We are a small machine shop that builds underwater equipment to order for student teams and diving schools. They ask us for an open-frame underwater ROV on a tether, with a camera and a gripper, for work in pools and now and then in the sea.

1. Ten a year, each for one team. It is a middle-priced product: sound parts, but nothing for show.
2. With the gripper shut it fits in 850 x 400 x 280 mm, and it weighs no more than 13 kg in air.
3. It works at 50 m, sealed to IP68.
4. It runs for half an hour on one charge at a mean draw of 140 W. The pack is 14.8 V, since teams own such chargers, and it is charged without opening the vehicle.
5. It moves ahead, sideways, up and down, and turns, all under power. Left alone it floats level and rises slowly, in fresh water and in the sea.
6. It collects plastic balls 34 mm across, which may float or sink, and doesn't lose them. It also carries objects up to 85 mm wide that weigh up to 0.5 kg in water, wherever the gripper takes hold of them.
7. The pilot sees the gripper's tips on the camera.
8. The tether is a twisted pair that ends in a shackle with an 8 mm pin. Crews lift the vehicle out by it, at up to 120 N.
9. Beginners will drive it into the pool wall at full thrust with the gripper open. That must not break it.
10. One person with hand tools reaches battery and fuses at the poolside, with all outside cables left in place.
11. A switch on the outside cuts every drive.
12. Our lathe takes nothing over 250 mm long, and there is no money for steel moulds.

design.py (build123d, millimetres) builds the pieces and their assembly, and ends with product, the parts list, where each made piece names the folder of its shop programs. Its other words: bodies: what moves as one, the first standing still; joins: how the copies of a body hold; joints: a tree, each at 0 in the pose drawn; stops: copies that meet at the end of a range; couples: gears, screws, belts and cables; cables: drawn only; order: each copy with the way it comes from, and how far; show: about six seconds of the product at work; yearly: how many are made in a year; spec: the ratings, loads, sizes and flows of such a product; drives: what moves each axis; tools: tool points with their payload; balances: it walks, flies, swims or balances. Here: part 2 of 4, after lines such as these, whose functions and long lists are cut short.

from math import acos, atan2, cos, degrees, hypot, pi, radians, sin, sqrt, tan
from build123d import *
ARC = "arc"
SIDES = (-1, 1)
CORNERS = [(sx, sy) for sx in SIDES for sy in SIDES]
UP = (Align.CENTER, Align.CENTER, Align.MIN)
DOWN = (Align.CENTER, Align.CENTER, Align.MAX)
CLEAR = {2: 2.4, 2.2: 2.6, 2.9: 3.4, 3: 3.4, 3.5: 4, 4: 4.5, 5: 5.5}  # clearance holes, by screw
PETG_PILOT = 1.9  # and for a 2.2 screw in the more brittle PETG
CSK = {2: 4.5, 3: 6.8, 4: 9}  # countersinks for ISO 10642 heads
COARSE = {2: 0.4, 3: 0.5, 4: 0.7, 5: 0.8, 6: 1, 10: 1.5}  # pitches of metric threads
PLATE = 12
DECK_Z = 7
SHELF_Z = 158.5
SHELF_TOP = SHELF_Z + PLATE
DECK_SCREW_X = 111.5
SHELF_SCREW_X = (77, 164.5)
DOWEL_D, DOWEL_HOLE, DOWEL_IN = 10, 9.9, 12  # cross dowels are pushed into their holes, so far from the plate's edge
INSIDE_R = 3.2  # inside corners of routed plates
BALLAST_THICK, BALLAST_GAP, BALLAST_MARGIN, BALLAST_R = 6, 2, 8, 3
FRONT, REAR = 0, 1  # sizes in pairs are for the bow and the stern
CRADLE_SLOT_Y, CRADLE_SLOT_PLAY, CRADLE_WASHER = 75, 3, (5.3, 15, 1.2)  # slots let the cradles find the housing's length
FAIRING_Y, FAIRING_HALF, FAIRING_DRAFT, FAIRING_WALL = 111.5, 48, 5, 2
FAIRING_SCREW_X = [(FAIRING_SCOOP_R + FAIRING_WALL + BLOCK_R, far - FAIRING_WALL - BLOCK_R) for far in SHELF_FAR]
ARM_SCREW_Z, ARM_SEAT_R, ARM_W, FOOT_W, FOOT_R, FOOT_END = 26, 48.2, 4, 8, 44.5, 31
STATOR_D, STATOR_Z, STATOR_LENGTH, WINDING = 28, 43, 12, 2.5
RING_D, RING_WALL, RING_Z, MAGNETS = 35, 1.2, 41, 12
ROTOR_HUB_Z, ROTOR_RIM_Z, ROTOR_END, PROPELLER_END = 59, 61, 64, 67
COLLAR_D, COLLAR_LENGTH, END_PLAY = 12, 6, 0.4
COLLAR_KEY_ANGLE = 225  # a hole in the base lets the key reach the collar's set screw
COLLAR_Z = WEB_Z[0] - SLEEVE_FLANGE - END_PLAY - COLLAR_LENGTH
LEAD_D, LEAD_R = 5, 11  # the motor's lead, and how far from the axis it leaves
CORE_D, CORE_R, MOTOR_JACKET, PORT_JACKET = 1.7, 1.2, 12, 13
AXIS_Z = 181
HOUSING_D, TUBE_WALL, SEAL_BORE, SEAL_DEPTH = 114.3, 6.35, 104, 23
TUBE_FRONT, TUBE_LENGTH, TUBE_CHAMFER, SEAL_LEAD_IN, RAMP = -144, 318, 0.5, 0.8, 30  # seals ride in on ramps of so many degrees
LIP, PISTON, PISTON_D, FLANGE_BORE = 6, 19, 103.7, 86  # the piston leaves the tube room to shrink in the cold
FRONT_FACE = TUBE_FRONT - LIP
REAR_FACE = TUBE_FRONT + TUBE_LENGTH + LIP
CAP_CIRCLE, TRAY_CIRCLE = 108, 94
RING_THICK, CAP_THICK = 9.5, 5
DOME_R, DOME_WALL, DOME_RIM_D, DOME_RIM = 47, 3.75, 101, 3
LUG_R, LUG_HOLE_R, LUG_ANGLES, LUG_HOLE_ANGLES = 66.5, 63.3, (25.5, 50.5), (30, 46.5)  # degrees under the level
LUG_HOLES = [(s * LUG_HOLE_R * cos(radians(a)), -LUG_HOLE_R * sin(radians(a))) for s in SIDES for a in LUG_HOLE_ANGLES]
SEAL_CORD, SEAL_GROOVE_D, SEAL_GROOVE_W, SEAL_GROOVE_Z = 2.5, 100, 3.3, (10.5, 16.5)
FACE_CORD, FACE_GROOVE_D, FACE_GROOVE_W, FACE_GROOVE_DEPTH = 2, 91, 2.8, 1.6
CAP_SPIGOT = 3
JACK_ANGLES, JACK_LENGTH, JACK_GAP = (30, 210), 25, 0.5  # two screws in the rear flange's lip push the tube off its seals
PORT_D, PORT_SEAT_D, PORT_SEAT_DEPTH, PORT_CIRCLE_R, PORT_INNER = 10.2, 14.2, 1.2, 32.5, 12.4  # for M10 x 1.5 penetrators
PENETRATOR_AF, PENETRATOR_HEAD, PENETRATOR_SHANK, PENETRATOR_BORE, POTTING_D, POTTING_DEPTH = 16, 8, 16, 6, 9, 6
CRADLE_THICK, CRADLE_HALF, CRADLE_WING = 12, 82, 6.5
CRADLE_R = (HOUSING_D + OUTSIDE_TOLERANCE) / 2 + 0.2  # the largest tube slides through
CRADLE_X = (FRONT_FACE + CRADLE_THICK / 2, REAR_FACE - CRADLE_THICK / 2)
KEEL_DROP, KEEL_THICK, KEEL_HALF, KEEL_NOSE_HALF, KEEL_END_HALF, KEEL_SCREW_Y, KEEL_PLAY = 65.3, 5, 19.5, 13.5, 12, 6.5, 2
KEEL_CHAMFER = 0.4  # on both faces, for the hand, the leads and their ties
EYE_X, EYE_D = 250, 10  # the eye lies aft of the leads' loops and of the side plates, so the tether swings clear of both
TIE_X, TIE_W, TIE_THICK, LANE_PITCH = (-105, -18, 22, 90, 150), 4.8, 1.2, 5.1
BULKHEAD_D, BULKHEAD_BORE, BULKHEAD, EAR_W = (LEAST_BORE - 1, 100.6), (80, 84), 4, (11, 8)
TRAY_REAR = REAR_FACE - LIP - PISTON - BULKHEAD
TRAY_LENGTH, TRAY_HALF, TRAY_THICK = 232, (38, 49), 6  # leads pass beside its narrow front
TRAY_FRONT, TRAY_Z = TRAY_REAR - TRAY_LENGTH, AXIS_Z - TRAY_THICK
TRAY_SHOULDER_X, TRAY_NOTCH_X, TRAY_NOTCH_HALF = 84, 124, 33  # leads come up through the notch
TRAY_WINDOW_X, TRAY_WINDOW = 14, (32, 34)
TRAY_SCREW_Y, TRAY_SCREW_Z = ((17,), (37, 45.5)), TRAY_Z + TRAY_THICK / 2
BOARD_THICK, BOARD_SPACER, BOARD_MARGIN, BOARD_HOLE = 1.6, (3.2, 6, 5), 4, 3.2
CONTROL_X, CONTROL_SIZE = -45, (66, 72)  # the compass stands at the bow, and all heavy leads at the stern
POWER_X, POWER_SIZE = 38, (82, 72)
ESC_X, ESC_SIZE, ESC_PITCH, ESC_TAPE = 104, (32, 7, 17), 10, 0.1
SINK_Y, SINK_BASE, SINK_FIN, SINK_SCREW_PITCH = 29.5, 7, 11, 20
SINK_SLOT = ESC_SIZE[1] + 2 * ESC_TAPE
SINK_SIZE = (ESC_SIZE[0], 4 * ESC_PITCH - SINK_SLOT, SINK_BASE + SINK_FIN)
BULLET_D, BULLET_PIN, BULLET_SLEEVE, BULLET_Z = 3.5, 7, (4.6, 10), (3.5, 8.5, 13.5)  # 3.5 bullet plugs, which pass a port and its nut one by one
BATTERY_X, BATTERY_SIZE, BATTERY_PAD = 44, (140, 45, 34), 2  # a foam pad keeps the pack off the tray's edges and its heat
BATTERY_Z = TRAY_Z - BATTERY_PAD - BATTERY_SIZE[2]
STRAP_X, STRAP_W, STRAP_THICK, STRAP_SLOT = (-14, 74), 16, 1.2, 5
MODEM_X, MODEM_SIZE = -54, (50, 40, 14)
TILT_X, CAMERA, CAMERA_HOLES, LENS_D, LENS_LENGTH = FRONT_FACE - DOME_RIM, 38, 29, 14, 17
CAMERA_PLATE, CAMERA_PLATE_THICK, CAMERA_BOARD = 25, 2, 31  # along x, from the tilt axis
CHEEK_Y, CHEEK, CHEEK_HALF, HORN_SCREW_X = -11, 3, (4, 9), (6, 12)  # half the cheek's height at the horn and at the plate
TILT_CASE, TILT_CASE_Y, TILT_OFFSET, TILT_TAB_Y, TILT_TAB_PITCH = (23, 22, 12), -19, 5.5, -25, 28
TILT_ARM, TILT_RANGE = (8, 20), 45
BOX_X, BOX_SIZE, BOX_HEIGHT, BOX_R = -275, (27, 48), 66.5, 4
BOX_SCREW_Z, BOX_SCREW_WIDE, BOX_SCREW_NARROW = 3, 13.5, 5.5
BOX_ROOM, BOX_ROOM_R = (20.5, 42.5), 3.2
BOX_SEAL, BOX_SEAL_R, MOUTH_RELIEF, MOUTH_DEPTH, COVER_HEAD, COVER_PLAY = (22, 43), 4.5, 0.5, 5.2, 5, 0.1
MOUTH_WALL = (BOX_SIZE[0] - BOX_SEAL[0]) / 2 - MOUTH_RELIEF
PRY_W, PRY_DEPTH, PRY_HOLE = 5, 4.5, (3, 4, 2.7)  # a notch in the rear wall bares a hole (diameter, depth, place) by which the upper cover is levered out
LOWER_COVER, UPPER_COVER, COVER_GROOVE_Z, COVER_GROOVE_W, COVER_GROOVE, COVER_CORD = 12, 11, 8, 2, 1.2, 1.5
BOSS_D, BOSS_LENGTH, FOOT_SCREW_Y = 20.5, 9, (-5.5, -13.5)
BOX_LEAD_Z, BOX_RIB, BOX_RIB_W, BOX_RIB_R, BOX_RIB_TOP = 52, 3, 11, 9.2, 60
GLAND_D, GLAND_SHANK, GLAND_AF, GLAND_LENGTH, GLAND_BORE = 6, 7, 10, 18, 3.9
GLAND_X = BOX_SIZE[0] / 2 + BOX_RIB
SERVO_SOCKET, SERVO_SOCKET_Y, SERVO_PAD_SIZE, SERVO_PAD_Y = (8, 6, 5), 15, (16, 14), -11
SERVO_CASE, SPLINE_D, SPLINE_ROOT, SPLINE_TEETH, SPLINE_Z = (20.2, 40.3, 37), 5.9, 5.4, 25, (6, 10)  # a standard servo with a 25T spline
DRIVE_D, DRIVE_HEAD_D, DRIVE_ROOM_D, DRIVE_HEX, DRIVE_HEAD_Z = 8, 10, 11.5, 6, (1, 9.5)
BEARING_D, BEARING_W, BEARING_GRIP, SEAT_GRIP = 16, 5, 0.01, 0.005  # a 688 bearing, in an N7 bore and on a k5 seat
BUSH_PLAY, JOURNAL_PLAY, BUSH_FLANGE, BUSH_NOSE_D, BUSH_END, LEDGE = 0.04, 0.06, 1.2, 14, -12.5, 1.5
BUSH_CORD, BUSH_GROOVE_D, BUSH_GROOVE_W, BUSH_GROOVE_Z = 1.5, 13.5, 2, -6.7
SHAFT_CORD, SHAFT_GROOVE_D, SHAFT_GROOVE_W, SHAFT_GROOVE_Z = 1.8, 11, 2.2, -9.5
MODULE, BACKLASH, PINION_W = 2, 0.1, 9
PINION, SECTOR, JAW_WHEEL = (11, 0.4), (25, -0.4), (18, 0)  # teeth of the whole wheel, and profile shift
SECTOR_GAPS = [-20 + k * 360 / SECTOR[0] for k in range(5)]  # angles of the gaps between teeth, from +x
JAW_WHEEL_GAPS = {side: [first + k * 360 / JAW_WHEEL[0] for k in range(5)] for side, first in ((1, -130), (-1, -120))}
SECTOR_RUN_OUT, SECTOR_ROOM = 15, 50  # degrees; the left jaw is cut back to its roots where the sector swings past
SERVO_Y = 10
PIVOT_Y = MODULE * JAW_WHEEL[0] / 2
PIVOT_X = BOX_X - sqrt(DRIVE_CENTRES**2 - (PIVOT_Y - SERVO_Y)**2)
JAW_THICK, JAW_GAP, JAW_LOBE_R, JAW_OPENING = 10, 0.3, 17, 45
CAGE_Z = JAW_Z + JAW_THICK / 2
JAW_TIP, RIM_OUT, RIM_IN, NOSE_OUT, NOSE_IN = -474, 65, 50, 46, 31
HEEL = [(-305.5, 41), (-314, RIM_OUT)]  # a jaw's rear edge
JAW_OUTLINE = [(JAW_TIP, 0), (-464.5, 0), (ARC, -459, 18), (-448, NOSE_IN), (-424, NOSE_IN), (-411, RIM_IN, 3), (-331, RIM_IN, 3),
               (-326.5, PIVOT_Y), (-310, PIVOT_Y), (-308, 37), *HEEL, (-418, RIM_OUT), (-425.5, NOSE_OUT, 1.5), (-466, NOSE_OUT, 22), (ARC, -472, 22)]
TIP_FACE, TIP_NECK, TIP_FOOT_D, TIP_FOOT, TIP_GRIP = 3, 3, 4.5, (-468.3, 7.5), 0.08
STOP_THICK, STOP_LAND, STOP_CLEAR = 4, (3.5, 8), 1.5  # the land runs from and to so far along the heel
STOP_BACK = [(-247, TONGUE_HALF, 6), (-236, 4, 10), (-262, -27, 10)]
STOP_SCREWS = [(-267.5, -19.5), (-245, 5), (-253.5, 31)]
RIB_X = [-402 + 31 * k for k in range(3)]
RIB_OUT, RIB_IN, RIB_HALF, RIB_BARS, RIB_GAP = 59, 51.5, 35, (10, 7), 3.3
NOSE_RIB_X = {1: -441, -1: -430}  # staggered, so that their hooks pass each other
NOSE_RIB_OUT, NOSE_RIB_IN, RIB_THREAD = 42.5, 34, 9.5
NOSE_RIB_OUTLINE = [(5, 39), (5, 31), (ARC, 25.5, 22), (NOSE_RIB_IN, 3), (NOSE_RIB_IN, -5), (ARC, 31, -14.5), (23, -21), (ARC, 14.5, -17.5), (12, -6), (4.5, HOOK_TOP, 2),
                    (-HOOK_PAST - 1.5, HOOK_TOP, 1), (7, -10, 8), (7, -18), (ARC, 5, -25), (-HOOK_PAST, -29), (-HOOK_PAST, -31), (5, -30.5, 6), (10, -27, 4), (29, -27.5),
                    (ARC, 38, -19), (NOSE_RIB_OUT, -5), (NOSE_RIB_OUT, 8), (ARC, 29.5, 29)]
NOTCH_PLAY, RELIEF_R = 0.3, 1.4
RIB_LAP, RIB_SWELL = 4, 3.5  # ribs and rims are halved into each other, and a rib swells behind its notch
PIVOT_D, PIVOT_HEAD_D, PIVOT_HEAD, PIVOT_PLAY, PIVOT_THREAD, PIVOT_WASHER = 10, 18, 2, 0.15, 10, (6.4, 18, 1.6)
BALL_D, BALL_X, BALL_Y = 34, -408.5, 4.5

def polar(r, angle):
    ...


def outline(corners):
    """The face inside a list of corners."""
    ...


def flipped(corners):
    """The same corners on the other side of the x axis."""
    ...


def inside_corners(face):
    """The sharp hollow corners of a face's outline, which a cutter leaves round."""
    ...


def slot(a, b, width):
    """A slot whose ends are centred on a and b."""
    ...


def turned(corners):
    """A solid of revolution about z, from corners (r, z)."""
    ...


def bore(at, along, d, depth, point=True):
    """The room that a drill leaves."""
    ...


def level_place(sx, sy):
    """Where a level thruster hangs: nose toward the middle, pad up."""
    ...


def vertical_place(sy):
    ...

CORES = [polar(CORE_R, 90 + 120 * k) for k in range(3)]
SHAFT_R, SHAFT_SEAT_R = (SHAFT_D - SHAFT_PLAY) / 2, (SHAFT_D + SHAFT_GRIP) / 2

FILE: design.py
def make_magnet_ring():
    """The rotor's steel ring with its twelve magnets."""
    with BuildPart() as part:
        with Locations((0, 0, RING_Z)):
            Cylinder(RING_D / 2, ROTOR_RIM_Z - RING_Z, align=UP)
        Hole(RING_D / 2 - RING_WALL, ROTOR_END)
        with Locations((0, 0, STATOR_Z)), PolarLocations(STATOR_D / 2 + 0.4, MAGNETS):
            Box(2.2, 6, STATOR_LENGTH, align=(Align.MIN, Align.CENTER, Align.MIN))
    return part.part


# ---------------------------------------------------------------- housing

def make_tube():
    raw, seal = HOUSING_D / 2 - TUBE_WALL, SEAL_BORE / 2
    end = [(raw, SEAL_DEPTH + (seal - raw) / tan(radians(RAMP))), (seal, SEAL_DEPTH), (seal, SEAL_LEAD_IN / tan(radians(RAMP))), (seal + SEAL_LEAD_IN, 0),
           (HOUSING_D / 2 - TUBE_CHAMFER, 0), (HOUSING_D / 2, TUBE_CHAMFER)]
    with BuildPart() as part:
        add(turned(end + [(r, TUBE_LENGTH - z) for r, z in reversed(end)]))
    return part.part


TRAY_HOLES = [polar(TRAY_CIRCLE / 2, 45 + 90 * k) for k in range(4)]
TRAY_THREAD, TRAY_DRILL = 7.5, 9
JACK_HOLES = [polar(CAP_CIRCLE / 2, a) for a in JACK_ANGLES]  # as the cap has them; the flange faces the other way


def make_flange():
    """z = 0 is the face that the dome or the cap seals on."""
    end = LIP + PISTON
    with BuildPart() as part:
        add(turned([(FLANGE_BORE / 2, 0), (HOUSING_D / 2, 0), (HOUSING_D / 2, LIP), (PISTON_D / 2, LIP), (PISTON_D / 2, end - 1.5),
                    (PISTON_D / 2 - 0.7, end), (FLANGE_BORE / 2, end)]))
        with BuildSketch(*[Plane.XY.offset(z) for z in SEAL_GROOVE_Z]):
            Circle(HOUSING_D / 2)
            Circle(SEAL_GROOVE_D / 2, mode=Mode.SUBTRACT)
        extrude(amount=SEAL_GROOVE_W / 2, both=True, mode=Mode.SUBTRACT)
        with BuildSketch():
            Circle(FACE_GROOVE_D / 2 + FACE_GROOVE_W)
            Circle(FACE_GROOVE_D / 2, mode=Mode.SUBTRACT)
        extrude(amount=FACE_GROOVE_DEPTH, mode=Mode.SUBTRACT)
        with PolarLocations(CAP_CIRCLE / 2, 6):
            Hole(3 / 2, LIP + 1)  # tapped M3
        with Locations([(-x, y) for x, y in JACK_HOLES]):
            Hole(3 / 2, LIP + 1)  # tapped M3
        add([bore((x, y, end), (0, 0, -1), 3, TRAY_THREAD, False) for x, y in TRAY_HOLES], mode=Mode.SUBTRACT)  # tapped M3
        add([bore((x, y, end), (0, 0, -1), 3 - COARSE[3], TRAY_DRILL) for x, y in TRAY_HOLES], mode=Mode.SUBTRACT)
    return part.part


def lugged_disc():
    """The outline that the dome ring and the rear cap share; y is up."""
    with BuildSketch(mode=Mode.PRIVATE) as sketch:
        Circle(HOUSING_D / 2)
        for middle in (-sum(LUG_ANGLES) / 2, 180 + sum(LUG_ANGLES) / 2):
            a, b = (middle + s * (LUG_ANGLES[1] - LUG_ANGLES[0]) / 2 for s in SIDES)
            add(outline([polar(50, a), (*polar(LUG_R, a), 2), (ARC, *polar(LUG_R, middle)), (*polar(LUG_R, b), 2), polar(50, b)]))
        roots = [v for v in sketch.vertices() if abs(hypot(v.X, v.Y) - HOUSING_D / 2) < 0.01 and v.Y < -1]
        fillet(roots, INSIDE_R)
    return sketch.face()


def make_dome_ring():
    with BuildPart() as part:
        with BuildSketch():
            add(lugged_disc())
        extrude(amount=RING_THICK)
        Hole(DOME_R + 0.3)
        Hole(DOME_RIM_D / 2 + 0.3, DOME_RIM)
        with PolarLocations(CAP_CIRCLE / 2, 6):
            Hole(CLEAR[3] / 2)
        with Locations(LUG_HOLES):
            Hole(CLEAR[3] / 2)
    return part.part


def make_dome():
    inner = DOME_R - DOME_WALL
    lift = lambda r, a: (polar(r, a)[0], DOME_RIM + polar(r, a)[1])
    with BuildPart() as part:
        add(turned([(inner, 0), (DOME_RIM_D / 2, 0), (DOME_RIM_D / 2, DOME_RIM), lift(DOME_R, 0), (ARC, *lift(DOME_R, 45)), (0, DOME_RIM + DOME_R),
                    (0, DOME_RIM + inner), (ARC, *lift(inner, 45)), lift(inner, 0)]))
    return part.part


def make_cradle():
    """Drawn about the tube's axis; z = 0 is the face that the lugs bear on."""
    top = SHELF_Z - AXIS_Z
    with BuildPart() as part:
        with BuildSketch() as sketch:
            Circle(LUG_R)
            with Locations((0, top - CRADLE_WING / 2)):
                Rectangle(2 * CRADLE_HALF, CRADLE_WING)
            with Locations((0, top)):
                Rectangle(2 * CRADLE_HALF, 2 * LUG_R, align=(Align.CENTER, Align.MAX), mode=Mode.INTERSECT)
            Circle(CRADLE_R, mode=Mode.SUBTRACT)
            with Locations((0, -KEEL_DROP)):
                Rectangle(2 * KEEL_HALF, KEEL_THICK, align=(Align.CENTER, Align.MAX), mode=Mode.SUBTRACT)
            fillet([v for v in sketch.vertices() if abs(v.Y - top + CRADLE_WING) < 0.01 and abs(v.X) < LUG_R], 5.5)
        extrude(amount=CRADLE_THICK)
        with Locations(LUG_HOLES):
            Hole(3 / 2)  # tapped M3
        add([bore(at, (0, -1, 0), 5, CRADLE_WING + 1, False) for at in CRADLE_WING_HOLES], mode=Mode.SUBTRACT)  # tapped M5
        add([bore(at, (0, 1, 0), 4, CRADLE_KEEL_DEPTH, False) for at in CRADLE_KEEL_HOLES], mode=Mode.SUBTRACT)  # tapped M4
    return part.part


CRADLE_WING_HOLES = [(s * CRADLE_SLOT_Y, SHELF_Z - AXIS_Z, CRADLE_THICK / 2) for s in SIDES]
CRADLE_KEEL_HOLES, CRADLE_KEEL_DEPTH = [(s * KEEL_SCREW_Y, -KEEL_DROP, CRADLE_THICK / 2) for s in SIDES], 10


# The cap's ports, as (y, z) from the tube's axis
THRUSTER_PORTS = [(sy * polar(PORT_CIRCLE_R, a)[0], polar(PORT_CIRCLE_R, a)[1]) for a in (-50, 30, -10) for sy in SIDES]
GRIPPER_PORT = (0, -PORT_CIRCLE_R)
SWITCH_PORT, DEPTH_PORT = polar(PORT_CIRCLE_R, 70), polar(PORT_CIRCLE_R, 110)
RELIEF_PORT, TETHER_PORT, CHARGE_PORT = (polar(PORT_INNER, a) for a in (90, 210, 330))
LEAD_PORTS = [*THRUSTER_PORTS, GRIPPER_PORT]
PORTS = [*LEAD_PORTS, SWITCH_PORT, DEPTH_PORT, TETHER_PORT, CHARGE_PORT, RELIEF_PORT]


def make_rear_cap():
    with BuildPart() as part:
        with BuildSketch():
            add(lugged_disc())
        extrude(amount=CAP_THICK)
        Cylinder(FLANGE_BORE / 2 - 0.15, CAP_SPIGOT, align=DOWN)
        with PolarLocations(CAP_CIRCLE / 2, 6):
            Hole(CLEAR[3] / 2)
        with Locations(LUG_HOLES, JACK_HOLES):
            Hole(CLEAR[3] / 2)
        with Locations([(y, z, CAP_THICK) for y, z in PORTS]):
            CounterBoreHole(PORT_D / 2, PORT_SEAT_D / 2, PORT_SEAT_DEPTH)
    return part.part


PENETRATOR_RELIEF = (8, 2, 5)  # diameter, and from where to where under the head


def make_penetrator():
    """z = 0 is the head's underside."""
    d, near, far = PENETRATOR_RELIEF
    with BuildPart() as part:
        with BuildSketch():
            RegularPolygon(PENETRATOR_AF / 2, 6, major_radius=False)
        extrude(amount=PENETRATOR_HEAD)
        add(turned([(0, 0), (5, 0), (5, -near), (d / 2, -near), (d / 2, -far), (5, -far), (5, 1 - PENETRATOR_SHANK), (4, -PENETRATOR_SHANK),
                    (0, -PENETRATOR_SHANK)]))  # M10 x 1.5
        with Locations((0, 0, PENETRATOR_HEAD)):
            CounterBoreHole(PENETRATOR_BORE / 2, POTTING_D / 2, POTTING_DEPTH)
    return part.part


def make_potting():
    """Epoxy poured round a lead."""
    with BuildPart() as part:
        Cylinder(POTTING_D / 2 - 0.02, POTTING_DEPTH, align=UP)
        Cylinder(PENETRATOR_BORE / 2 - 0.02, PENETRATOR_SHANK + PENETRATOR_HEAD - POTTING_DEPTH, align=DOWN)
        with Locations(CORES):
            Hole(CORE_D / 2)
        with Locations((0, 0, POTTING_DEPTH)):
            Hole(LEAD_D / 2, PORT_JACKET)
    return part.part


def bulkhead_fitting(head, cap_d=0, cap=0):
    """A bought M10 fitting with a hexagon head, and on it a knob, plug or socket."""
    with BuildPart(mode=Mode.PRIVATE) as part:
        with BuildSketch():
            RegularPolygon(PENETRATOR_AF / 2, 6, major_radius=False)
        extrude(amount=head)
        Cylinder(5, PENETRATOR_SHANK, align=DOWN)
        if cap:
            Cylinder(cap_d / 2, head + cap, align=UP)
            chamfer(part.edges().sort_by(Axis.Z)[-1], 1)
    return part.part


def make_switch():
    return bulkhead_fitting(6, 15, 9)


def make_depth_sensor():
    return bulkhead_fitting(PENETRATOR_HEAD, 6, 1.5)


def make_tether_socket():
    return bulkhead_fitting(6, 13, 16)


def make_charge_socket():
    return bulkhead_fitting(6, 13, 12)


def make_relief_valve():
    return bulkhead_fitting(6, 15, 14)


def make_keel():
    """Drawn where it lies along the vehicle; z = 0 is its underside."""
    front, taper = CRADLE_X[FRONT] - CRADLE_THICK / 2 - KEEL_PLAY, 3 * (KEEL_HALF - KEEL_END_HALF)
    half = [(front, KEEL_NOSE_HALF, 4), (TIE_X[0] - 2 * TIE_W - taper, KEEL_NOSE_HALF), (TIE_X[0] - 2 * TIE_W, KEEL_HALF), (REAR_FACE - taper / 2, KEEL_HALF),
            (REAR_FACE + taper / 2, KEEL_END_HALF), (EYE_X, KEEL_END_HALF)]
    with BuildPart() as part:
        with BuildSketch():
            add(outline([*half, (ARC, EYE_X + KEEL_END_HALF, 0), *flipped(half)]))
            with Locations([(x, sy * KEEL_HALF) for x in TIE_X for sy in SIDES]):
                Rectangle(TIE_W + 0.6, 2 * TIE_THICK, mode=Mode.SUBTRACT)
            with Locations([(CRADLE_X[FRONT], sy * KEEL_SCREW_Y) for sy in SIDES]):
                SlotCenterToCenter(KEEL_PLAY, CLEAR[4], mode=Mode.SUBTRACT)
        extrude(amount=KEEL_THICK)
        chamfer([edge for face in part.faces().filter_by(Plane.XY) for edge in face.outer_wire().edges()], KEEL_CHAMFER)
        with Locations([Location((CRADLE_X[REAR], sy * KEEL_SCREW_Y, 0), (180, 0, 0)) for sy in SIDES]):
            CounterSinkHole(CLEAR[4] / 2, CSK[4] / 2, counter_sink_angle=90)
        with Locations((EYE_X, 0, KEEL_THICK)):
            CounterSinkHole(EYE_D / 2, EYE_D / 2 + 1, counter_sink_angle=90)
        add(Pos(EYE_X, 0) * turned([(0, 0), (EYE_D / 2 + 1, 0), (EYE_D / 2, 1), (0, 1)]), mode=Mode.SUBTRACT)
    return part.part


def make_cable_tie():
    """Round the keel and the leads under it; z = 0 is the keel's top."""
    wide, high = 2 * (KEEL_HALF - TIE_THICK), KEEL_THICK + LEAD_D
    with BuildPart() as part:
        with BuildSketch(Plane.YZ):
            with Locations((0, -high / 2)):
                RectangleRounded(wide + 2 * TIE_THICK, high + 2 * TIE_THICK, TIE_THICK)
                Rectangle(wide, high, mode=Mode.SUBTRACT)
        extrude(amount=TIE_W / 2, both=True)
        with Locations((0, KEEL_SCREW_Y)):
            Box(TIE_W + 2, 6, 5, align=UP)
    return part.part


# ---------------------------------------------------------------- inside the housing

TRAY_SCREWS = [[(x, s * y) for y in ys for s in SIDES] for x, ys in zip((TRAY_FRONT, TRAY_REAR), TRAY_SCREW_Y)]
TRAY_EDGE_HOLES = [((x, y, TRAY_THICK / 2), (way, 0, 0)) for screws, way in zip(TRAY_SCREWS, (1, -1)) for x, y in screws]


def bulkhead_ring(end):
    """The ring that guides the tray in the tube, with two ears for the tray's screws; y is up."""
    high = TRAY_SCREW_Z - AXIS_Z
    with BuildSketch(mode=Mode.PRIVATE) as sketch:
        Circle(BULKHEAD_D[end] / 2)
        Circle(BULKHEAD_BORE[end] / 2, mode=Mode.SUBTRACT)
        add([slot((s * TRAY_SCREW_Y[end][0], high), (s * (BULKHEAD_BORE[end] / 2 + 3), high), EAR_W[end]) for s in SIDES])
        with Locations([(y, high) for _, y in TRAY_SCREWS[end]]):
            Circle(CLEAR[3] / 2, mode=Mode.SUBTRACT)
    return sketch.face()


BULKHEAD_SINKS = [((y, TRAY_SCREW_Z - AXIS_Z, BULKHEAD), (0, 0, -1)) for _, y in TRAY_SCREWS[REAR]]


def make_rear_bulkhead():
    with BuildPart() as part:
        with BuildSketch():
            add(bulkhead_ring(REAR))
        extrude(amount=BULKHEAD)
        with Locations(TRAY_HOLES):
            Hole(CLEAR[3] / 2)
        add([Plane(at, z_dir=way) * countersink(3) for at, way in BULKHEAD_SINKS], mode=Mode.SUBTRACT)
    return part.part


TILT_SCREW_X = [TILT_X + TILT_OFFSET + s * TILT_TAB_PITCH / 2 for s in SIDES]


def make_front_bulkhead():
    """z runs forward from the tray's end; its arm carries the tilt servo."""
    thick, high = TILT_ARM
    across = -TILT_TAB_Y + thick / 2
    with BuildPart() as part:
        with BuildSketch():
            add(bulkhead_ring(FRONT))
            with Locations((-TILT_TAB_Y, 0)):
                Rectangle(BULKHEAD_BORE[FRONT] / 2 + 3 + TILT_TAB_Y, high + 12, align=(Align.MIN, Align.CENTER))
        extrude(amount=BULKHEAD)
        with BuildSketch(Plane.YZ.offset(across)):
            tip = TRAY_FRONT - TILT_SCREW_X[0] + 3.5
            add(outline([(-high / 2 - 6, 0), (-high / 2 - 6, BULKHEAD), (-high / 2, tip / 2), (-high / 2, tip, 3), (high / 2, tip, 3), (high / 2, tip / 2),
                         (high / 2 + 6, BULKHEAD), (high / 2 + 6, 0)]))
            with Locations((0, TRAY_FRONT - TILT_X - TILT_OFFSET)):
                Rectangle(TILT_CASE[2] + 0.4, TILT_CASE[0] + 0.4, mode=Mode.SUBTRACT)
            with Locations([(0, TRAY_FRONT - x) for x in TILT_SCREW_X]):
                Circle(PETG_PILOT / 2, mode=Mode.SUBTRACT)
        extrude(amount=thick / 2, both=True)
    return part.part


def board_holes(size):
    return [(sx * (size[0] / 2 - BOARD_MARGIN), sy * (size[1] / 2 - BOARD_MARGIN)) for sx, sy in CORNERS]


BOARD_SCREWS = [(middle + x, y) for middle, size in ((CONTROL_X, CONTROL_SIZE), (POWER_X, POWER_SIZE)) for x, y in board_holes(size)]


SINK_SCREWS = [(ESC_X + sx * SINK_SCREW_PITCH / 2, sy * SINK_Y) for sx, sy in CORNERS]


def make_tray():
    narrow, wide = TRAY_HALF
    half = [(TRAY_FRONT, narrow, 2), (TRAY_SHOULDER_X - wide + narrow, narrow), (TRAY_SHOULDER_X, wide, 5), (TRAY_REAR, wide), (TRAY_REAR, TRAY_NOTCH_HALF),
            (TRAY_NOTCH_X, TRAY_NOTCH_HALF, 3)]
    with BuildPart() as part:
        with BuildSketch():
            add(outline(half + flipped(half)))
            with Locations((TRAY_WINDOW_X, 0)):
                RectangleRounded(*TRAY_WINDOW, 5, mode=Mode.SUBTRACT)
            with Locations([(x, s * (BATTERY_SIZE[1] + STRAP_SLOT) / 2) for x in STRAP_X for s in SIDES]):
                SlotCenterToCenter(STRAP_W, STRAP_SLOT, mode=Mode.SUBTRACT)
        extrude(amount=TRAY_THICK)
        with Locations(BOARD_SCREWS):
            Hole(3 / 2)  # tapped M3
        with Locations(SINK_SCREWS):
            Hole(CLEAR[3] / 2)
        add([bore(at, way, 3, TRAY_THREAD, False) for at, way in TRAY_EDGE_HOLES], mode=Mode.SUBTRACT)  # tapped M3
        add([bore(at, way, 3 - COARSE[3], TRAY_DRILL) for at, way in TRAY_EDGE_HOLES], mode=Mode.SUBTRACT)
    return part.part


def make_heat_sink():
    """Three speed controllers stand in its slots, on heat-conducting tape."""
    with BuildPart() as part:
        Box(*SINK_SIZE, align=UP)
        with Locations((0, 0, SINK_BASE)), GridLocations(0, ESC_PITCH, 1, 3):
            Box(SINK_SIZE[0], SINK_SLOT, SINK_FIN, align=UP, mode=Mode.SUBTRACT)
        with GridLocations(SINK_SCREW_PITCH, 0, 2, 1):
            Hole(3 / 2)  # tapped M3
    return part.part


def bare_board(size):
    with BuildPart(mode=Mode.PRIVATE) as part:
        Box(*size, BOARD_THICK, align=UP)
        with Locations(board_holes(size)):
            Hole(BOARD_HOLE / 2)
    return part.part


def make_control_board():
    return bare_board(CONTROL_SIZE)


def make_power_board():
    return bare_board(POWER_SIZE)


def module(size, r):
    """A bought unit in its shrink sleeve or case, standing on z = 0."""
    with BuildPart(mode=Mode.PRIVATE) as part:
        Box(*size, align=UP)
        fillet(part.edges().filter_by(Axis.X), r)
    return part.part


def make_speed_controller():
    """The sockets of its three phases face +x."""
    with BuildPart() as part:
        add(module(ESC_SIZE, 1.5))
        add([bore((ESC_SIZE[0] / 2, 0, z), (-1, 0, 0), BULLET_D, BULLET_PIN + 1, False) for z in BULLET_Z], mode=Mode.SUBTRACT)
    return part.part


def make_phase_plug():
    with BuildPart() as part:
        Cylinder(BULLET_D / 2, BULLET_PIN, align=DOWN)
        chamfer(part.edges().sort_by(Axis.Z)[0], 0.6)
        Cylinder(BULLET_SLEEVE[0] / 2, BULLET_SLEEVE[1], align=UP)
    return part.part


def make_battery():
    return module(BATTERY_SIZE, 3)


def make_battery_pad():
    with BuildPart() as part:
        Box(*BATTERY_SIZE[:2], BATTERY_PAD, align=UP)
    return part.part


def make_modem():
    return module(MODEM_SIZE, 1)


LEAK_PROBE = (8, 10, 4)


def make_leak_probe():
    return module(LEAK_PROBE, 1)


def make_battery_strap():
    """Round the battery and the tray; z = 0 is the battery's underside."""
    wide, high = BATTERY_SIZE[1], AXIS_Z - BATTERY_Z
    with BuildPart() as part:
        with BuildSketch(Plane.YZ):
            with Locations((0, high / 2)):
                RectangleRounded(wide + 2 * STRAP_THICK, high + 2 * STRAP_THICK, STRAP_THICK)
                Rectangle(wide, high, mode=Mode.SUBTRACT)
        extrude(amount=STRAP_W / 2, both=True)
    return part.part


CAMERA_POSTS = [(sy * CAMERA_HOLES / 2, sz * CAMERA_HOLES / 2) for sy, sz in CORNERS]


def make_camera_mount():
    """Drawn about the tilt axis, which is y."""
    with BuildPart() as part:
        with BuildSketch(Plane.YZ.offset(CAMERA_PLATE)):
            RectangleRounded(CAMERA, CAMERA, 1)
            Circle(LENS_D / 2 + 0.3, mode=Mode.SUBTRACT)
        extrude(amount=CAMERA_PLATE_THICK)
        with BuildSketch(Plane.XZ.offset(-CHEEK_Y)):
            half = [(HORN_SCREW_X[0] - CHEEK_HALF[0], CHEEK_HALF[0], 2), (CAMERA_PLATE, CHEEK_HALF[1])]
            add(outline(half + flipped(half)))
        extrude(amount=CHEEK)
        with BuildSketch(Plane.YZ.offset(CAMERA_PLATE)):
            with Locations(CAMERA_POSTS):
                Circle(2.7)
        extrude(amount=CAMERA_BOARD - CAMERA_PLATE)
        add([bore((CAMERA_BOARD, y, z), (-1, 0, 0), PETG_PILOT, CAMERA) for y, z in CAMERA_POSTS], mode=Mode.SUBTRACT)
        add([bore((x, CHEEK_Y, 0), (0, -1, 0), CLEAR[2], CHEEK + 1) for x in HORN_SCREW_X], mode=Mode.SUBTRACT)
    return part.part


CAMERA_BACK, LENS_HOLDER = CAMERA_BOARD + 7, 3.5


def make_camera():
    with BuildPart() as part:
        with BuildSketch(Plane.YZ.offset(CAMERA_BOARD)):
            RectangleRounded(CAMERA, CAMERA, 2)
            with Locations(CAMERA_POSTS):
                Circle(CLEAR[2.2] / 2, mode=Mode.SUBTRACT)
        extrude(amount=BOARD_THICK)
        with BuildSketch(Plane.YZ.offset(CAMERA_BOARD - LENS_HOLDER)):
            Rectangle(18, 18)
        extrude(amount=CAMERA_BACK - CAMERA_BOARD + LENS_HOLDER)
        with BuildSketch(Plane.YZ.offset(CAMERA_BOARD)):
            Circle(LENS_D / 2)
        extrude(amount=-LENS_LENGTH)
    return part.part


def make_tilt_servo():
    with BuildPart() as part:
        with Locations((TILT_OFFSET, TILT_CASE_Y, 0)):
            Box(*TILT_CASE, align=(Align.CENTER, Align.MAX, Align.CENTER))
        with Locations((TILT_OFFSET, TILT_TAB_Y, 0)):
            Box(TILT_TAB_PITCH + 5, 2, TILT_CASE[2], align=(Align.CENTER, Align.MIN, Align.CENTER))
        add([bore((x - TILT_X, TILT_TAB_Y, 0), (0, 1, 0), CLEAR[2.2], 2, False) for x in TILT_SCREW_X], mode=Mode.SUBTRACT)
        add(bore((0, TILT_CASE_Y, 0), (0, -1, 0), 4.9, 6, False), mode=Mode.SUBTRACT)
    return part.part


HORN = 3


def make_tilt_servo_output():
    """The servo's output shaft with its one-armed metal horn."""
    face = CHEEK_Y - CHEEK
    with BuildPart() as part:
        with BuildSketch(Plane.XZ.offset(-face)):
            add(slot((0, 0), (HORN_SCREW_X[-1], 0), 6))
            with Locations([(x, 0) for x in HORN_SCREW_X]):
                Circle(2 / 2, mode=Mode.SUBTRACT)  # tapped M2
        extrude(amount=HORN)
        add(bore((0, face, 0), (0, -1, 0), 4.8, face - TILT_CASE_Y + 6, False))
    return part.part


# ---------------------------------------------------------------- gripper

def box_screws(z):
    """Where the screws of one cover enter the servo box: (point, way in)."""
    wide = [((sx * BOX_SIZE[0] / 2, sy * BOX_SCREW_WIDE, z), (-sx, 0, 0)) for sx, sy in CORNERS]
    return wide + [((sx * BOX_SCREW_NARROW, sy * BOX_SIZE[1] / 2, z), (0, -sy, 0)) for sx, sy in CORNERS]


BOX_SCREWS = box_screws(BOX_SCREW_Z) + box_screws(BOX_HEIGHT - BOX_SCREW_Z)
COVER_HOLES = [(tuple(Vector(at) + Vector(way) * (MOUTH_WALL + COVER_PLAY / 2)), way) for at, way in box_screws(BOX_SCREW_Z)]
COVER_THREAD, COVER_DRILL = 3.6, 4.2
FOOT_THREAD, FOOT_DRILL = 6, 7.5


def seal_outline(grown):
    """The bore that a cover seals in, grown by so much a side."""
    x, y = (side / 2 + grown for side in BOX_SEAL)
    return outline([(*corner, BOX_SEAL_R + grown) for corner in ((x, y), (-x, y), (-x, -y), (x, -y))])

def make_servo_box():
    back, foot = BOX_SIZE[0] / 2, BOX_RIB_W / 2 + sqrt(BOX_RIB_R**2 - (BOX_RIB_R - BOX_RIB)**2)
    with BuildPart() as part:
        with BuildSketch():
            RectangleRounded(*BOX_SIZE, BOX_R)
        extrude(amount=BOX_HEIGHT)
        with BuildSketch():
            with Locations((back, 0)):
                Rectangle(BOX_RIB, 2 * foot, align=(Align.MIN, Align.CENTER))
            with Locations([(back + BOX_RIB_R, sy * foot) for sy in SIDES]):
                Circle(BOX_RIB_R, mode=Mode.SUBTRACT)
        extrude(amount=BOX_RIB_TOP)
        with BuildSketch():
            RectangleRounded(*BOX_ROOM, BOX_ROOM_R)
        extrude(amount=BOX_HEIGHT, mode=Mode.SUBTRACT)
        for mouth, cover in ((Plane.XY, LOWER_COVER), (Plane((0, 0, BOX_HEIGHT), (1, 0, 0), (0, 0, -1)), UPPER_COVER)):
            extrude(mouth * seal_outline(0), cover, mode=Mode.SUBTRACT)
            extrude(mouth * seal_outline(MOUTH_RELIEF), MOUTH_DEPTH, mode=Mode.SUBTRACT)
            extrude(mouth.offset(MOUTH_DEPTH) * seal_outline(MOUTH_RELIEF), 2 * MOUTH_RELIEF / tan(radians(RAMP)), taper=RAMP, mode=Mode.SUBTRACT)
        mouths = [group[0].inner_wires()[0] for group in part.faces().filter_by(Plane.XY).group_by(Axis.Z) if group[0].center().Z in (0, BOX_HEIGHT)]
        chamfer([edge for mouth in mouths for edge in mouth.edges()], 0.3)
        add([bore(Vector(at) - Vector(way), way, CLEAR[2], MOUTH_WALL + 2, False) for at, way in BOX_SCREWS], mode=Mode.SUBTRACT)
        add([Plane(at, z_dir=way) * countersink(2) for at, way in BOX_SCREWS], mode=Mode.SUBTRACT)
        with Locations((back, 0, BOX_HEIGHT)):
            Box(2 * MOUTH_WALL + 1, PRY_W, PRY_DEPTH, align=DOWN, mode=Mode.SUBTRACT)
        add(bore((GLAND_X, 0, BOX_LEAD_Z), (-1, 0, 0), GLAND_D, GLAND_SHANK + 1, False), mode=Mode.SUBTRACT)  # tapped M6
    return part.part


def cover_plug(height):
    """What both covers of the servo box share: a head with eight M2 holes, and a plug with an O-ring groove. z = 0 is its outer face."""
    with BuildPart(mode=Mode.PRIVATE) as part:
        extrude(seal_outline(MOUTH_RELIEF - COVER_PLAY / 2), COVER_HEAD)
        extrude(seal_outline(-COVER_PLAY / 2), height)
        chamfer(part.edges().group_by(Axis.Z)[-1], 0.3)
        with BuildSketch(Plane.XY.offset(COVER_GROOVE_Z)):
            Rectangle(*BOX_SIZE)
            add(seal_outline(-COVER_GROOVE), mode=Mode.SUBTRACT)
        extrude(amount=COVER_GROOVE_W / 2, both=True, mode=Mode.SUBTRACT)
        add([bore(at, way, 2, COVER_THREAD, False) for at, way in COVER_HOLES], mode=Mode.SUBTRACT)
        add([bore(at, way, 2 - COARSE[2], COVER_DRILL) for at, way in COVER_HOLES], mode=Mode.SUBTRACT)
    return part.part


PRY_AT = (BOX_SIZE[0] / 2 - MOUTH_WALL - COVER_PLAY / 2, 0, PRY_HOLE[2])


def make_upper_cover():
    with BuildPart() as part:
        add(cover_plug(UPPER_COVER))
        add(bore(PRY_AT, (-1, 0, 0), *PRY_HOLE[:2]), mode=Mode.SUBTRACT)
    return part.part


def make_lower_cover():
    with BuildPart() as part:
        add(cover_plug(LOWER_COVER))
        with Locations((0, SERVO_Y)):
            Cylinder(BOSS_D / 2, BOSS_LENGTH, align=DOWN)
            Hole(DRIVE_ROOM_D / 2)
        add(bore((0, SERVO_Y, -BOSS_LENGTH), (0, 0, 1), BEARING_D - BEARING_GRIP, BOSS_LENGTH + DRIVE_HEAD_Z[0], False), mode=Mode.SUBTRACT)
        chamfer(part.edges().group_by(Axis.Z)[0], 0.4)
        add([bore((0, y, 0), (0, 0, 1), 3, FOOT_THREAD, False) for y in FOOT_SCREW_Y], mode=Mode.SUBTRACT)  # tapped M3
        add([bore((0, y, 0), (0, 0, 1), 3 - COARSE[3], FOOT_DRILL) for y in FOOT_SCREW_Y], mode=Mode.SUBTRACT)
    return part.part


BEARING_Z = DRIVE_HEAD_Z[0] - BEARING_W
BUSH_TOP, BUSH_RELIEF = BEARING_Z - 0.1, (12, 0.3)  # the relief clears the bearing's inner ring


def make_seal_bush():
    r, flange_r, under = (BEARING_D - BUSH_PLAY) / 2, BOSS_D / 2 - 0.25, -BOSS_LENGTH - BUSH_FLANGE
    with BuildPart() as part:
        add(turned([(0, BUSH_TOP), (r - 0.3, BUSH_TOP), (r, BUSH_TOP - 0.5), (r, -BOSS_LENGTH), (flange_r, -BOSS_LENGTH), (flange_r, under),
                    (BUSH_NOSE_D / 2, under), (BUSH_NOSE_D / 2, BUSH_END), (0, BUSH_END)]))
        with Locations((0, 0, BUSH_TOP)):
            CounterBoreHole(DRIVE_D / 2, BUSH_RELIEF[0] / 2, BUSH_RELIEF[1])
        with BuildSketch(Plane.XY.offset(BUSH_GROOVE_Z)):
            Circle(BEARING_D)
            Circle(BUSH_GROOVE_D / 2, mode=Mode.SUBTRACT)
        extrude(amount=BUSH_GROOVE_W / 2, both=True, mode=Mode.SUBTRACT)
        with Locations((0, 0, SHAFT_GROOVE_Z)):
            Cylinder(SHAFT_GROOVE_D / 2, SHAFT_GROOVE_W, mode=Mode.SUBTRACT)
    return part.part


def make_cover_seal():
    """An O-ring as it lies in a cover's groove."""
    path = seal_outline(COVER_CORD / 2 - COVER_GROOVE).outer_wire()
    with BuildPart() as part:
        with BuildSketch(Plane(path @ 0, z_dir=path % 0)):
            Circle(COVER_CORD / 2)
        sweep(path=path)
    return part.part


def spline(play):
    """The corners of the servo's 25-tooth spline."""
    return [polar((SPLINE_ROOT if k % 2 else SPLINE_D) / 2 + play, k * 180 / SPLINE_TEETH) for k in range(2 * SPLINE_TEETH)]


def make_gripper_servo():
    """A standard servo, shaft down. Its tabs are sawn off, and the box's walls take its torque. The lead plugs into its foot."""
    with BuildPart() as part:
        with BuildSketch(Plane.XY.offset(LOWER_COVER)):
            RectangleRounded(*SERVO_CASE[:2], 1.5)
        extrude(amount=SERVO_CASE[2])
        with Locations((0, SERVO_SOCKET_Y, LOWER_COVER + SERVO_CASE[2])):
            Box(*SERVO_SOCKET, align=UP)
        with Locations((0, SERVO_Y, SPLINE_Z[1])):
            Cylinder(DRIVE_ROOM_D / 2 - 0.25, LOWER_COVER - SPLINE_Z[1], align=UP)
            Cylinder(3.05, 10, align=UP, mode=Mode.SUBTRACT)
    return part.part


def make_gripper_servo_output():
    with BuildPart() as part:
        with BuildSketch(Plane.XY.offset(SPLINE_Z[0])):
            Polygon(*spline(-0.03), align=None)
        extrude(amount=SPLINE_Z[1] - SPLINE_Z[0])
        with Locations((0, 0, SPLINE_Z[1])):
            Cylinder(3, 10, align=UP)
    return part.part


SERVO_PAD = BOX_HEIGHT - UPPER_COVER - LOWER_COVER - SERVO_CASE[2]


def make_servo_pad():
    with BuildPart() as part:
        with Locations((0, SERVO_PAD_Y, 0)):
            Box(*SERVO_PAD_SIZE, SERVO_PAD, align=UP)
    return part.part


def make_box_gland():
    """z = 0 is the face with its O-ring. Its nut squeezes a rubber sleeve round the lead."""
    with BuildPart() as part:
        Cylinder(GLAND_D / 2, GLAND_SHANK, align=DOWN)
        Cylinder(GLAND_AF / 2 - 0.5, GLAND_LENGTH, align=UP)
        with BuildSketch(Plane.XY, Plane.XY.offset(2 * GLAND_LENGTH / 3)):
            RegularPolygon(GLAND_AF / 2, 6, major_radius=False)
        extrude(amount=GLAND_LENGTH / 3)
        with Locations((0, 0, GLAND_LENGTH)):
            CounterBoreHole(GLAND_BORE / 2, LEAD_D / 2, GLAND_LENGTH)
    return part.part


PINION_TOP = -PLATE - 0.8
DRIVE_END = PINION_TOP - PINION_W + 0.3
DRIVE_THREAD, DRIVE_DRILL, SOCKET_DEPTH, DRIVE_HEX_PLAY = 7.5, 9, 5, 0.03
JOURNAL_R, SEAT_R = (DRIVE_D - JOURNAL_PLAY) / 2, (DRIVE_D + SEAT_GRIP) / 2
DRIVE_PROFILE = [(JOURNAL_R - 0.3, PINION_TOP), (JOURNAL_R, PINION_TOP + 0.6), (JOURNAL_R, BEARING_Z - 0.3), (SEAT_R, BEARING_Z), (SEAT_R, DRIVE_HEAD_Z[0]),
                 (DRIVE_HEAD_D / 2, DRIVE_HEAD_Z[0])]


def make_drive_shaft():
    high = DRIVE_HEAD_Z[1]
    with BuildPart() as part:
        add(turned([(0, PINION_TOP), *DRIVE_PROFILE, (DRIVE_HEAD_D / 2, high), (0, high)]))
        with BuildSketch(Plane.XY.offset(DRIVE_END)):
            RegularPolygon((DRIVE_HEX - DRIVE_HEX_PLAY) / 2, 6, major_radius=False)
        extrude(amount=PINION_TOP - DRIVE_END)
        add(bore((0, 0, high), (0, 0, -1), SPLINE_ROOT, SOCKET_DEPTH), mode=Mode.SUBTRACT)
        with BuildSketch(Plane.XY.offset(high)):
            Polygon(*spline(0), align=None)
        extrude(amount=SPLINE_Z[0] - 0.5 - high, mode=Mode.SUBTRACT)
        add(bore((0, 0, DRIVE_END), (0, 0, 1), 3, DRIVE_THREAD, False), mode=Mode.SUBTRACT)  # tapped M3
        add(bore((0, 0, DRIVE_END), (0, 0, 1), 3 - COARSE[3], DRIVE_DRILL), mode=Mode.SUBTRACT)
    return part.part


def make_pinion():
    """A tooth lies on +x."""
    with BuildPart() as part:
        with BuildSketch():
            Circle(tip_radius(PINION))
            add([tooth_gap(PINION, False).rotate(Axis.Z, (k + 0.5) * 360 / PINION[0]) for k in range(PINION[0])], mode=Mode.SUBTRACT)
            RegularPolygon(DRIVE_HEX / 2, 6, major_radius=False, mode=Mode.SUBTRACT)
        extrude(amount=PINION_W)
    return part.part


PIVOT_JOURNAL = JAW_THICK + JAW_GAP
PIVOT_KEY, PIVOT_KEY_DEPTH = 5, 4
PIVOT_RELIEF = (4.6, PLATE - 1, PLATE + 1)  # diameter, and from where to where


def make_pivot_pin():
    """z = 0 is the plate's underside. The journal ends inside the plate, so the locknut sets the jaw's end play, whatever the sheets' thickness."""
    journal, top, head = (PIVOT_D - PIVOT_PLAY) / 2, PLATE + PIVOT_THREAD, -PIVOT_JOURNAL - PIVOT_HEAD
    d, near, far = PIVOT_RELIEF
    with BuildPart() as part:
        add(turned([(0, head), (PIVOT_HEAD_D / 2, head), (PIVOT_HEAD_D / 2, -PIVOT_JOURNAL), (journal, -PIVOT_JOURNAL), (journal, near - 0.5), (journal - 0.5, near),
                    (d / 2, near), (d / 2, far), (6 / 2, far), (6 / 2, top - 0.7), (6 / 2 - 0.7, top), (0, top)]))  # M6
        add(bore((0, 0, head), (0, 0, 1), PIVOT_KEY, PIVOT_KEY_DEPTH + 1), mode=Mode.SUBTRACT)
        with BuildSketch(Plane.XY.offset(head)):
            RegularPolygon(PIVOT_KEY / 2, 6, major_radius=False)
        extrude(amount=PIVOT_KEY_DEPTH, mode=Mode.SUBTRACT)
    return part.part


def tip_radius(wheel):
    teeth, shift = wheel
    return MODULE * (teeth / 2 + shift + 1)


def root_radius(wheel):
    return tip_radius(wheel) - 2.25 * MODULE


def flank(wheel):
    """Three points (radius, half angle of the gap) on an involute flank, from the base circle to past the tip."""
    teeth, shift = wheel
    pitch_r = MODULE * teeth / 2
    base_r, gap = pitch_r * cos(radians(20)), MODULE * (pi / 2 - 2 * shift * tan(radians(20))) + BACKLASH
    involute = lambda r: tan(acos(base_r / r)) - acos(base_r / r)
    half = lambda r: degrees(gap / 2 / pitch_r + involute(r) - involute(pitch_r))
    return [(r, half(r)) for r in (base_r, pitch_r + 0.3, tip_radius(wheel) + 0.2)]


def tooth_gap(wheel, round_root):
    """One gap between teeth, lying along +x. A milled gap has a full round root."""
    base, middle, tip = (polar(*point) for point in flank(wheel))
    root, mouth = root_radius(wheel), (tip[0] + 1, 0)
    if round_root:
        half = [(ARC, root, 0), base, (ARC, *middle), tip]
        return outline([*half, mouth, *flipped(half[1:])])
    half = [(root, base[1] * root / base[0], 0.8), base, (ARC, *middle), tip]
    return outline([*half, mouth, *flipped(half)])


def drive_sector():
    """The teeth that the pinion drives, about the right jaw's pivot."""
    first, last, root, tip, hub = SECTOR_GAPS[0], SECTOR_GAPS[-1], root_radius(SECTOR), tip_radius(SECTOR), tip_radius(JAW_WHEEL)
    with BuildSketch(mode=Mode.PRIVATE) as sketch:
        add(outline([(0, 0), polar(hub, first - SECTOR_RUN_OUT), polar(root, first), polar(tip, first), (ARC, tip, 0), polar(tip, last), polar(root, last),
                     polar(hub, last + SECTOR_RUN_OUT)]))
        add([tooth_gap(SECTOR, True).rotate(Axis.Z, angle) for angle in SECTOR_GAPS], mode=Mode.SUBTRACT)
    return sketch.face()


def sector_room():
    """What the left jaw leaves free for that sector, behind its last tooth."""
    first, root, out = JAW_WHEEL_GAPS[-1][-1], root_radius(JAW_WHEEL), tip_radius(SECTOR)
    last = first + SECTOR_ROOM
    return [outline([polar(root, first), (ARC, *polar(root, (first + last) / 2)), polar(root, last), polar(out, last), polar(out, first)]),
            tooth_gap(JAW_WHEEL, True).rotate(Axis.Z, last)]


JAW_SCREW_HOLE = RIM_OUT - RIB_OUT + RIB_LAP + 1


def notch():
    """One half of a halved joint: its floor lies on y = 0, and it opens toward -y."""
    with BuildSketch(mode=Mode.PRIVATE) as sketch:
        Rectangle(JAW_THICK + NOTCH_PLAY, 2 * RIB_LAP, align=(Align.CENTER, Align.MAX))
        with Locations((0, -0.9)), GridLocations(JAW_THICK + NOTCH_PLAY - 1.8, 0, 2, 1):
            Circle(RELIEF_R)  # reliefs for the other half's square corners
    return sketch.face()


def tip_room(grip=0):
    """What the rubber takes of the right jaw's tip: the whole end, and behind it the slot for its foot, which is thicker by grip."""
    with BuildSketch(mode=Mode.PRIVATE) as sketch:
        with Locations((TIP_FOOT[0], 0)):
            Rectangle(2 * JAW_THICK, 2 * TIP_FACE)
            Rectangle(TIP_NECK, TIP_FOOT[1], align=(Align.CENTER, Align.MIN))
        with Locations(TIP_FOOT):
            Circle((TIP_FOOT_D + grip) / 2)
    return sketch.face()


def jaw(side):
    """Half of the cage's rim with its toothed root, about its pivot; side is 1 for the right one."""
    gaps, tip_r = JAW_WHEEL_GAPS[side], tip_radius(JAW_WHEEL)
    notches = [(x, RIB_OUT) for x in RIB_X] + [(NOSE_RIB_X[side], NOSE_RIB_OUT)]
    with BuildPart(mode=Mode.PRIVATE) as part:
        with BuildSketch() as sketch:
            with Locations((-PIVOT_X, -PIVOT_Y)):
                add(outline(JAW_OUTLINE))
            Circle(JAW_LOBE_R)
            add(outline([(0, 0), polar(JAW_LOBE_R - 1, gaps[0] - 5), polar(tip_r, gaps[0] + 5), (ARC, *polar(tip_r, -30)), polar(tip_r, 100)]))
            add([tooth_gap(JAW_WHEEL, True).rotate(Axis.Z, angle) for angle in gaps], mode=Mode.SUBTRACT)
            if side > 0:
                add(drive_sector())
            else:
                add(sector_room(), mode=Mode.SUBTRACT)
            fillet(inside_corners(sketch.face()), RELIEF_R)
            add([Pos(x - PIVOT_X, back - RIB_LAP - PIVOT_Y) * notch() for x, back in notches], mode=Mode.SUBTRACT)
            add(Pos(-PIVOT_X, -PIVOT_Y) * tip_room(), mode=Mode.SUBTRACT)
        extrude(amount=JAW_THICK)
        Hole(PIVOT_D / 2)
        add([bore(at, (0, -1, 0), CLEAR[3], JAW_SCREW_HOLE, False) for at in jaw_screws(side)], mode=Mode.SUBTRACT)
        add([Plane(at, z_dir=(0, -1, 0)) * countersink(3) for at in jaw_screws(side)], mode=Mode.SUBTRACT)
        if side < 0:
            mirror(about=Plane.XZ, mode=Mode.REPLACE)
    return part.part


def jaw_screws(side):
    """Where the ribs' screws enter the rim, as on the right jaw."""
    return [(x - PIVOT_X, y - PIVOT_Y, JAW_THICK / 2) for x, y in [*((x, RIM_OUT) for x in RIB_X), (NOSE_RIB_X[side], NOSE_OUT)]]


def countersink(d):
    return turned([(0, -1), (CSK[d] / 2, -1), (CSK[d] / 2, 0), (0, CSK[d] / 2)])


def make_right_jaw():
    return jaw(1)


def make_left_jaw():
    return jaw(-1)


def make_tip_pad():
    """Drawn where it lies on the right jaw, about the rim's mid-plane."""
    with BuildPart() as part:
        with BuildSketch():
            add(outline(JAW_OUTLINE))
            add(tip_room(TIP_GRIP), mode=Mode.INTERSECT)
        extrude(amount=JAW_THICK / 2, both=True)
    return part.part


def on_open_heel(along):
    """Where a point of the right jaw's heel stands when the cage is fully open."""
    pivot, (corner, end) = Vector(PIVOT_X, PIVOT_Y), map(Vector, HEEL)
    return tuple(pivot + (corner + (end - corner).normalized() * along - pivot).rotate(Axis.Z, -JAW_OPENING))[:2]


def make_jaw_stop():
    """Drawn where it lies under the gripper plate: two horns, and between them a bay for the pinion and the box's screws."""
    land, bay_r = [on_open_heel(along) for along in STOP_LAND], tip_radius(PINION) + STOP_CLEAR
    bay_side, bay_foot = SERVO_Y + bay_r, FOOT_SCREW_Y[-1] - CSK[3]
    with BuildPart() as part:
        with BuildSketch():
            add(outline([*land, *STOP_BACK, *flipped(land), (BOX_X - 3, bay_foot, 3), (BOX_X + 4, FOOT_SCREW_Y[-1] - 2, 3), (BOX_X + 6, SERVO_Y - bay_r + 0.5),
                         (ARC, BOX_X + bay_r, SERVO_Y), (BOX_X, bay_side)]))
        extrude(amount=STOP_THICK)
        with Locations(STOP_SCREWS):
            Hole(4 / 2)  # tapped M4
    return part.part


def rib(corners, inner, back):
    swell = [(inner - RIB_SWELL, JAW_THICK / 2), (inner + 0.5, JAW_THICK / 2 + 8)]
    with BuildPart(mode=Mode.PRIVATE) as part:
        with BuildSketch():
            add([outline(corners), outline(swell + flipped(swell))])
            add(Pos(back - RIB_LAP, 0) * Rot(0, 0, 90) * notch(), mode=Mode.SUBTRACT)
        extrude(amount=JAW_THICK)
        add(bore((back - RIB_LAP, 0, JAW_THICK / 2), (-1, 0, 0), 3, RIB_THREAD, False), mode=Mode.SUBTRACT)  # tapped M3
    return part.part


def make_cage_rib():
    def half(bar):
        inner = RIB_HALF - bar
        return [(RIB_IN, inner - 16), (ARC, 49.5, inner - 5.5), (42, inner), (RIB_GAP, inner), (RIB_GAP, RIB_HALF), (47, RIB_HALF), (ARC, 51.5, 33.8),
                (55, 30), (ARC, 58, 23.5), (RIB_OUT, 16)]

    return rib(half(RIB_BARS[0]) + flipped(half(RIB_BARS[1])), RIB_IN, RIB_OUT)


def make_nose_rib():
    return rib(NOSE_RIB_OUTLINE, NOSE_RIB_IN, NOSE_RIB_OUT)


def make_ball():
    with BuildPart() as part:
        Sphere(BALL_D / 2)
    return part.part


# ---------------------------------------------------------------- standard parts

def screw(head, d, length):
    """A screw from its head's corners (r, z)."""
    with BuildPart(mode=Mode.PRIVATE) as part:
        add(turned([(0, -length), (0.38 * d, -length), (d / 2, 0.12 * d - length), *head]))
    return part.part


def button_screw(d, length):
    r, k = 0.95 * d, 0.55 * d
    return screw([(d / 2, 0), (r, 0), (r, 0.15 * k), (ARC, 0.75 * r, 0.68 * k), (0.4 * r, k), (0.3 * r, k), (0.3 * r, 0.4 * k), (0, 0.4 * k)], d, length)


def cap_screw(d, length):
    r = {2: 1.9, 3: 2.75, 4: 3.5}[d]
    return screw([(d / 2, 0), (r, 0), (r, 0.9 * d), (0.9 * r, d), (0.45 * d, d), (0.45 * d, 0.45 * d), (0, 0.45 * d)], d, length)


def countersunk_screw(d, length):
    r = 1.12 * d
    return screw([(d / 2, d / 2 - r), (r, 0), (0.35 * d, 0), (0.35 * d, -0.35 * d), (0, -0.35 * d)], d, length)


def tapping_screw(d, length):
    r, k = 0.95 * d, 0.83 * d
    with BuildPart(mode=Mode.PRIVATE) as part:
        add(turned([(0, -length), (0.1 * d, -length), (d / 2, 0.8 * d - length), (d / 2, 0), (r, 0), (r, 0.55 * k), (0.65 * r, k), (0, k)]))
    return part.part


def set_screw(d, length):
    return screw([(d / 2, 0), (0, 0)], d, length)


def ring(bore_d, d, high, align=UP):
    """A washer, an insert, or a ring of a bearing or seal."""
    with BuildPart(mode=Mode.PRIVATE) as part:
        Cylinder(d / 2, high, align=align)
        Hole(bore_d / 2)
    return part.part


def nut(d, across_flats, high, collar=0):
    with BuildPart(mode=Mode.PRIVATE) as part:
        with BuildSketch():
            RegularPolygon(across_flats / 2, 6, major_radius=False)
        extrude(amount=high)
        if collar:
            Cylinder(0.47 * across_flats, high + collar, align=UP)
        Hole(d / 2)
    return part.part


def o_ring(bore_d, cord):
    with BuildPart(mode=Mode.PRIVATE) as part:
        Torus((bore_d + cord) / 2, cord / 2)
    return part.part


def make_cross_dowel():
    """Its M5 thread runs along y, and so does the slot by which it is turned."""
    with BuildPart() as part:
        Cylinder(DOWEL_D / 2, PLATE)
        chamfer(part.edges().filter_by(GeomType.CIRCLE), 0.5)
        Cylinder(5 / 2, DOWEL_D, rotation=(90, 0, 0), mode=Mode.SUBTRACT)
        with Locations((0, 0, -PLATE / 2)):
            Box(1.2, DOWEL_D, 1.5, align=UP, mode=Mode.SUBTRACT)
    return part.part


# ---------------------------------------------------------------- places

def facing(at, way):
    """A place whose z points along way: out of the work, for a screw."""
    return Plane(Vector(at), z_dir=Vector(way)).location


def on_tube(x, way, y=0, z=0):
    """A place on the housing whose z points along the tube, and whose y is up."""
    return Plane((x, y, AXIS_Z + z), (0, way, 0), (way, 0, 0)).location


def rib_place(x, side):
    return Plane((x - side * JAW_THICK / 2, 0, CAGE_Z), (0, side, 0), (side, 0, 0)).location


X, Y, Z = Vector(1, 0, 0), Vector(0, 1, 0), Vector(0, 0, 1)
THRUSTERS = [f"{end} {side} thruster" for end in ("front", "rear", "vertical") for side in ("left", "right")]
DUCTS = [level_place(*corner) for corner in CORNERS] + [vertical_place(sy) for sy in SIDES]
MOTORS = DUCTS[:4] + [place * Rot(0, 0, 180) for place in DUCTS[4:]]  # the vertical ones' leads face the tube
COLLAR_PLACE = Pos(0, 0, COLLAR_Z) * Rot(0, 0, COLLAR_KEY_ANGLE)
SET_SCREW_PLACE = COLLAR_PLACE * facing((SHAFT_R + 3, 0, COLLAR_LENGTH / 2), X)
ARM_SCREW_PLACES = [facing((*polar(ARM_SEAT_R, a), ARM_SCREW_Z), (*polar(1, a), 0)) for a in range(0, 360, 90)]
FRAME_SCREWS = [(sx * x, sy, SHELF_Z + PLATE / 2) for sx, sy in CORNERS for x in SHELF_SCREW_X] + [(sx * DECK_SCREW_X, sy, DECK_Z + PLATE / 2) for sx, sy in CORNERS]
SHELVES = [Plane((0, 0, SHELF_Z if sx == sy else SHELF_TOP), (sx, 0, 0), (0, 0, sx * sy)).location for sx, sy in CORNERS]
BALLAST_PLACES = [Plane((0, 0, DECK_Z - BALLAST_THICK * (sy > 0)), X, sy * Z).location for sy in SIDES]
FAIRINGS = [Plane((0, sy * FAIRING_Y, SHELF_TOP), (sx, 0, 0), Z).location for sx, sy in CORNERS]
FAIRING_BLOCKS = [place * Pos(x, 0) * Rot(0, 0, turn) for k, place in enumerate(FAIRINGS) for x, turn in zip(FAIRING_SCREW_X[k // 2], (180, 0))]
CRADLE_SCREWS = [(x, sy * CRADLE_SLOT_Y) for x in CRADLE_X for sy in SIDES]
FLANGES = [on_tube(FRONT_FACE, 1), on_tube(REAR_FACE, -1)]
RING_PLACE, CAP_PLACE = on_tube(FRONT_FACE, -1), on_tube(REAR_FACE, 1)
CAP_HOLES = [polar(CAP_CIRCLE / 2, a) for a in range(0, 360, 60)]
CAP_FACE = REAR_FACE + CAP_THICK
JACK_HEAD = JACK_LENGTH + JACK_GAP - LIP  # over the flange's face
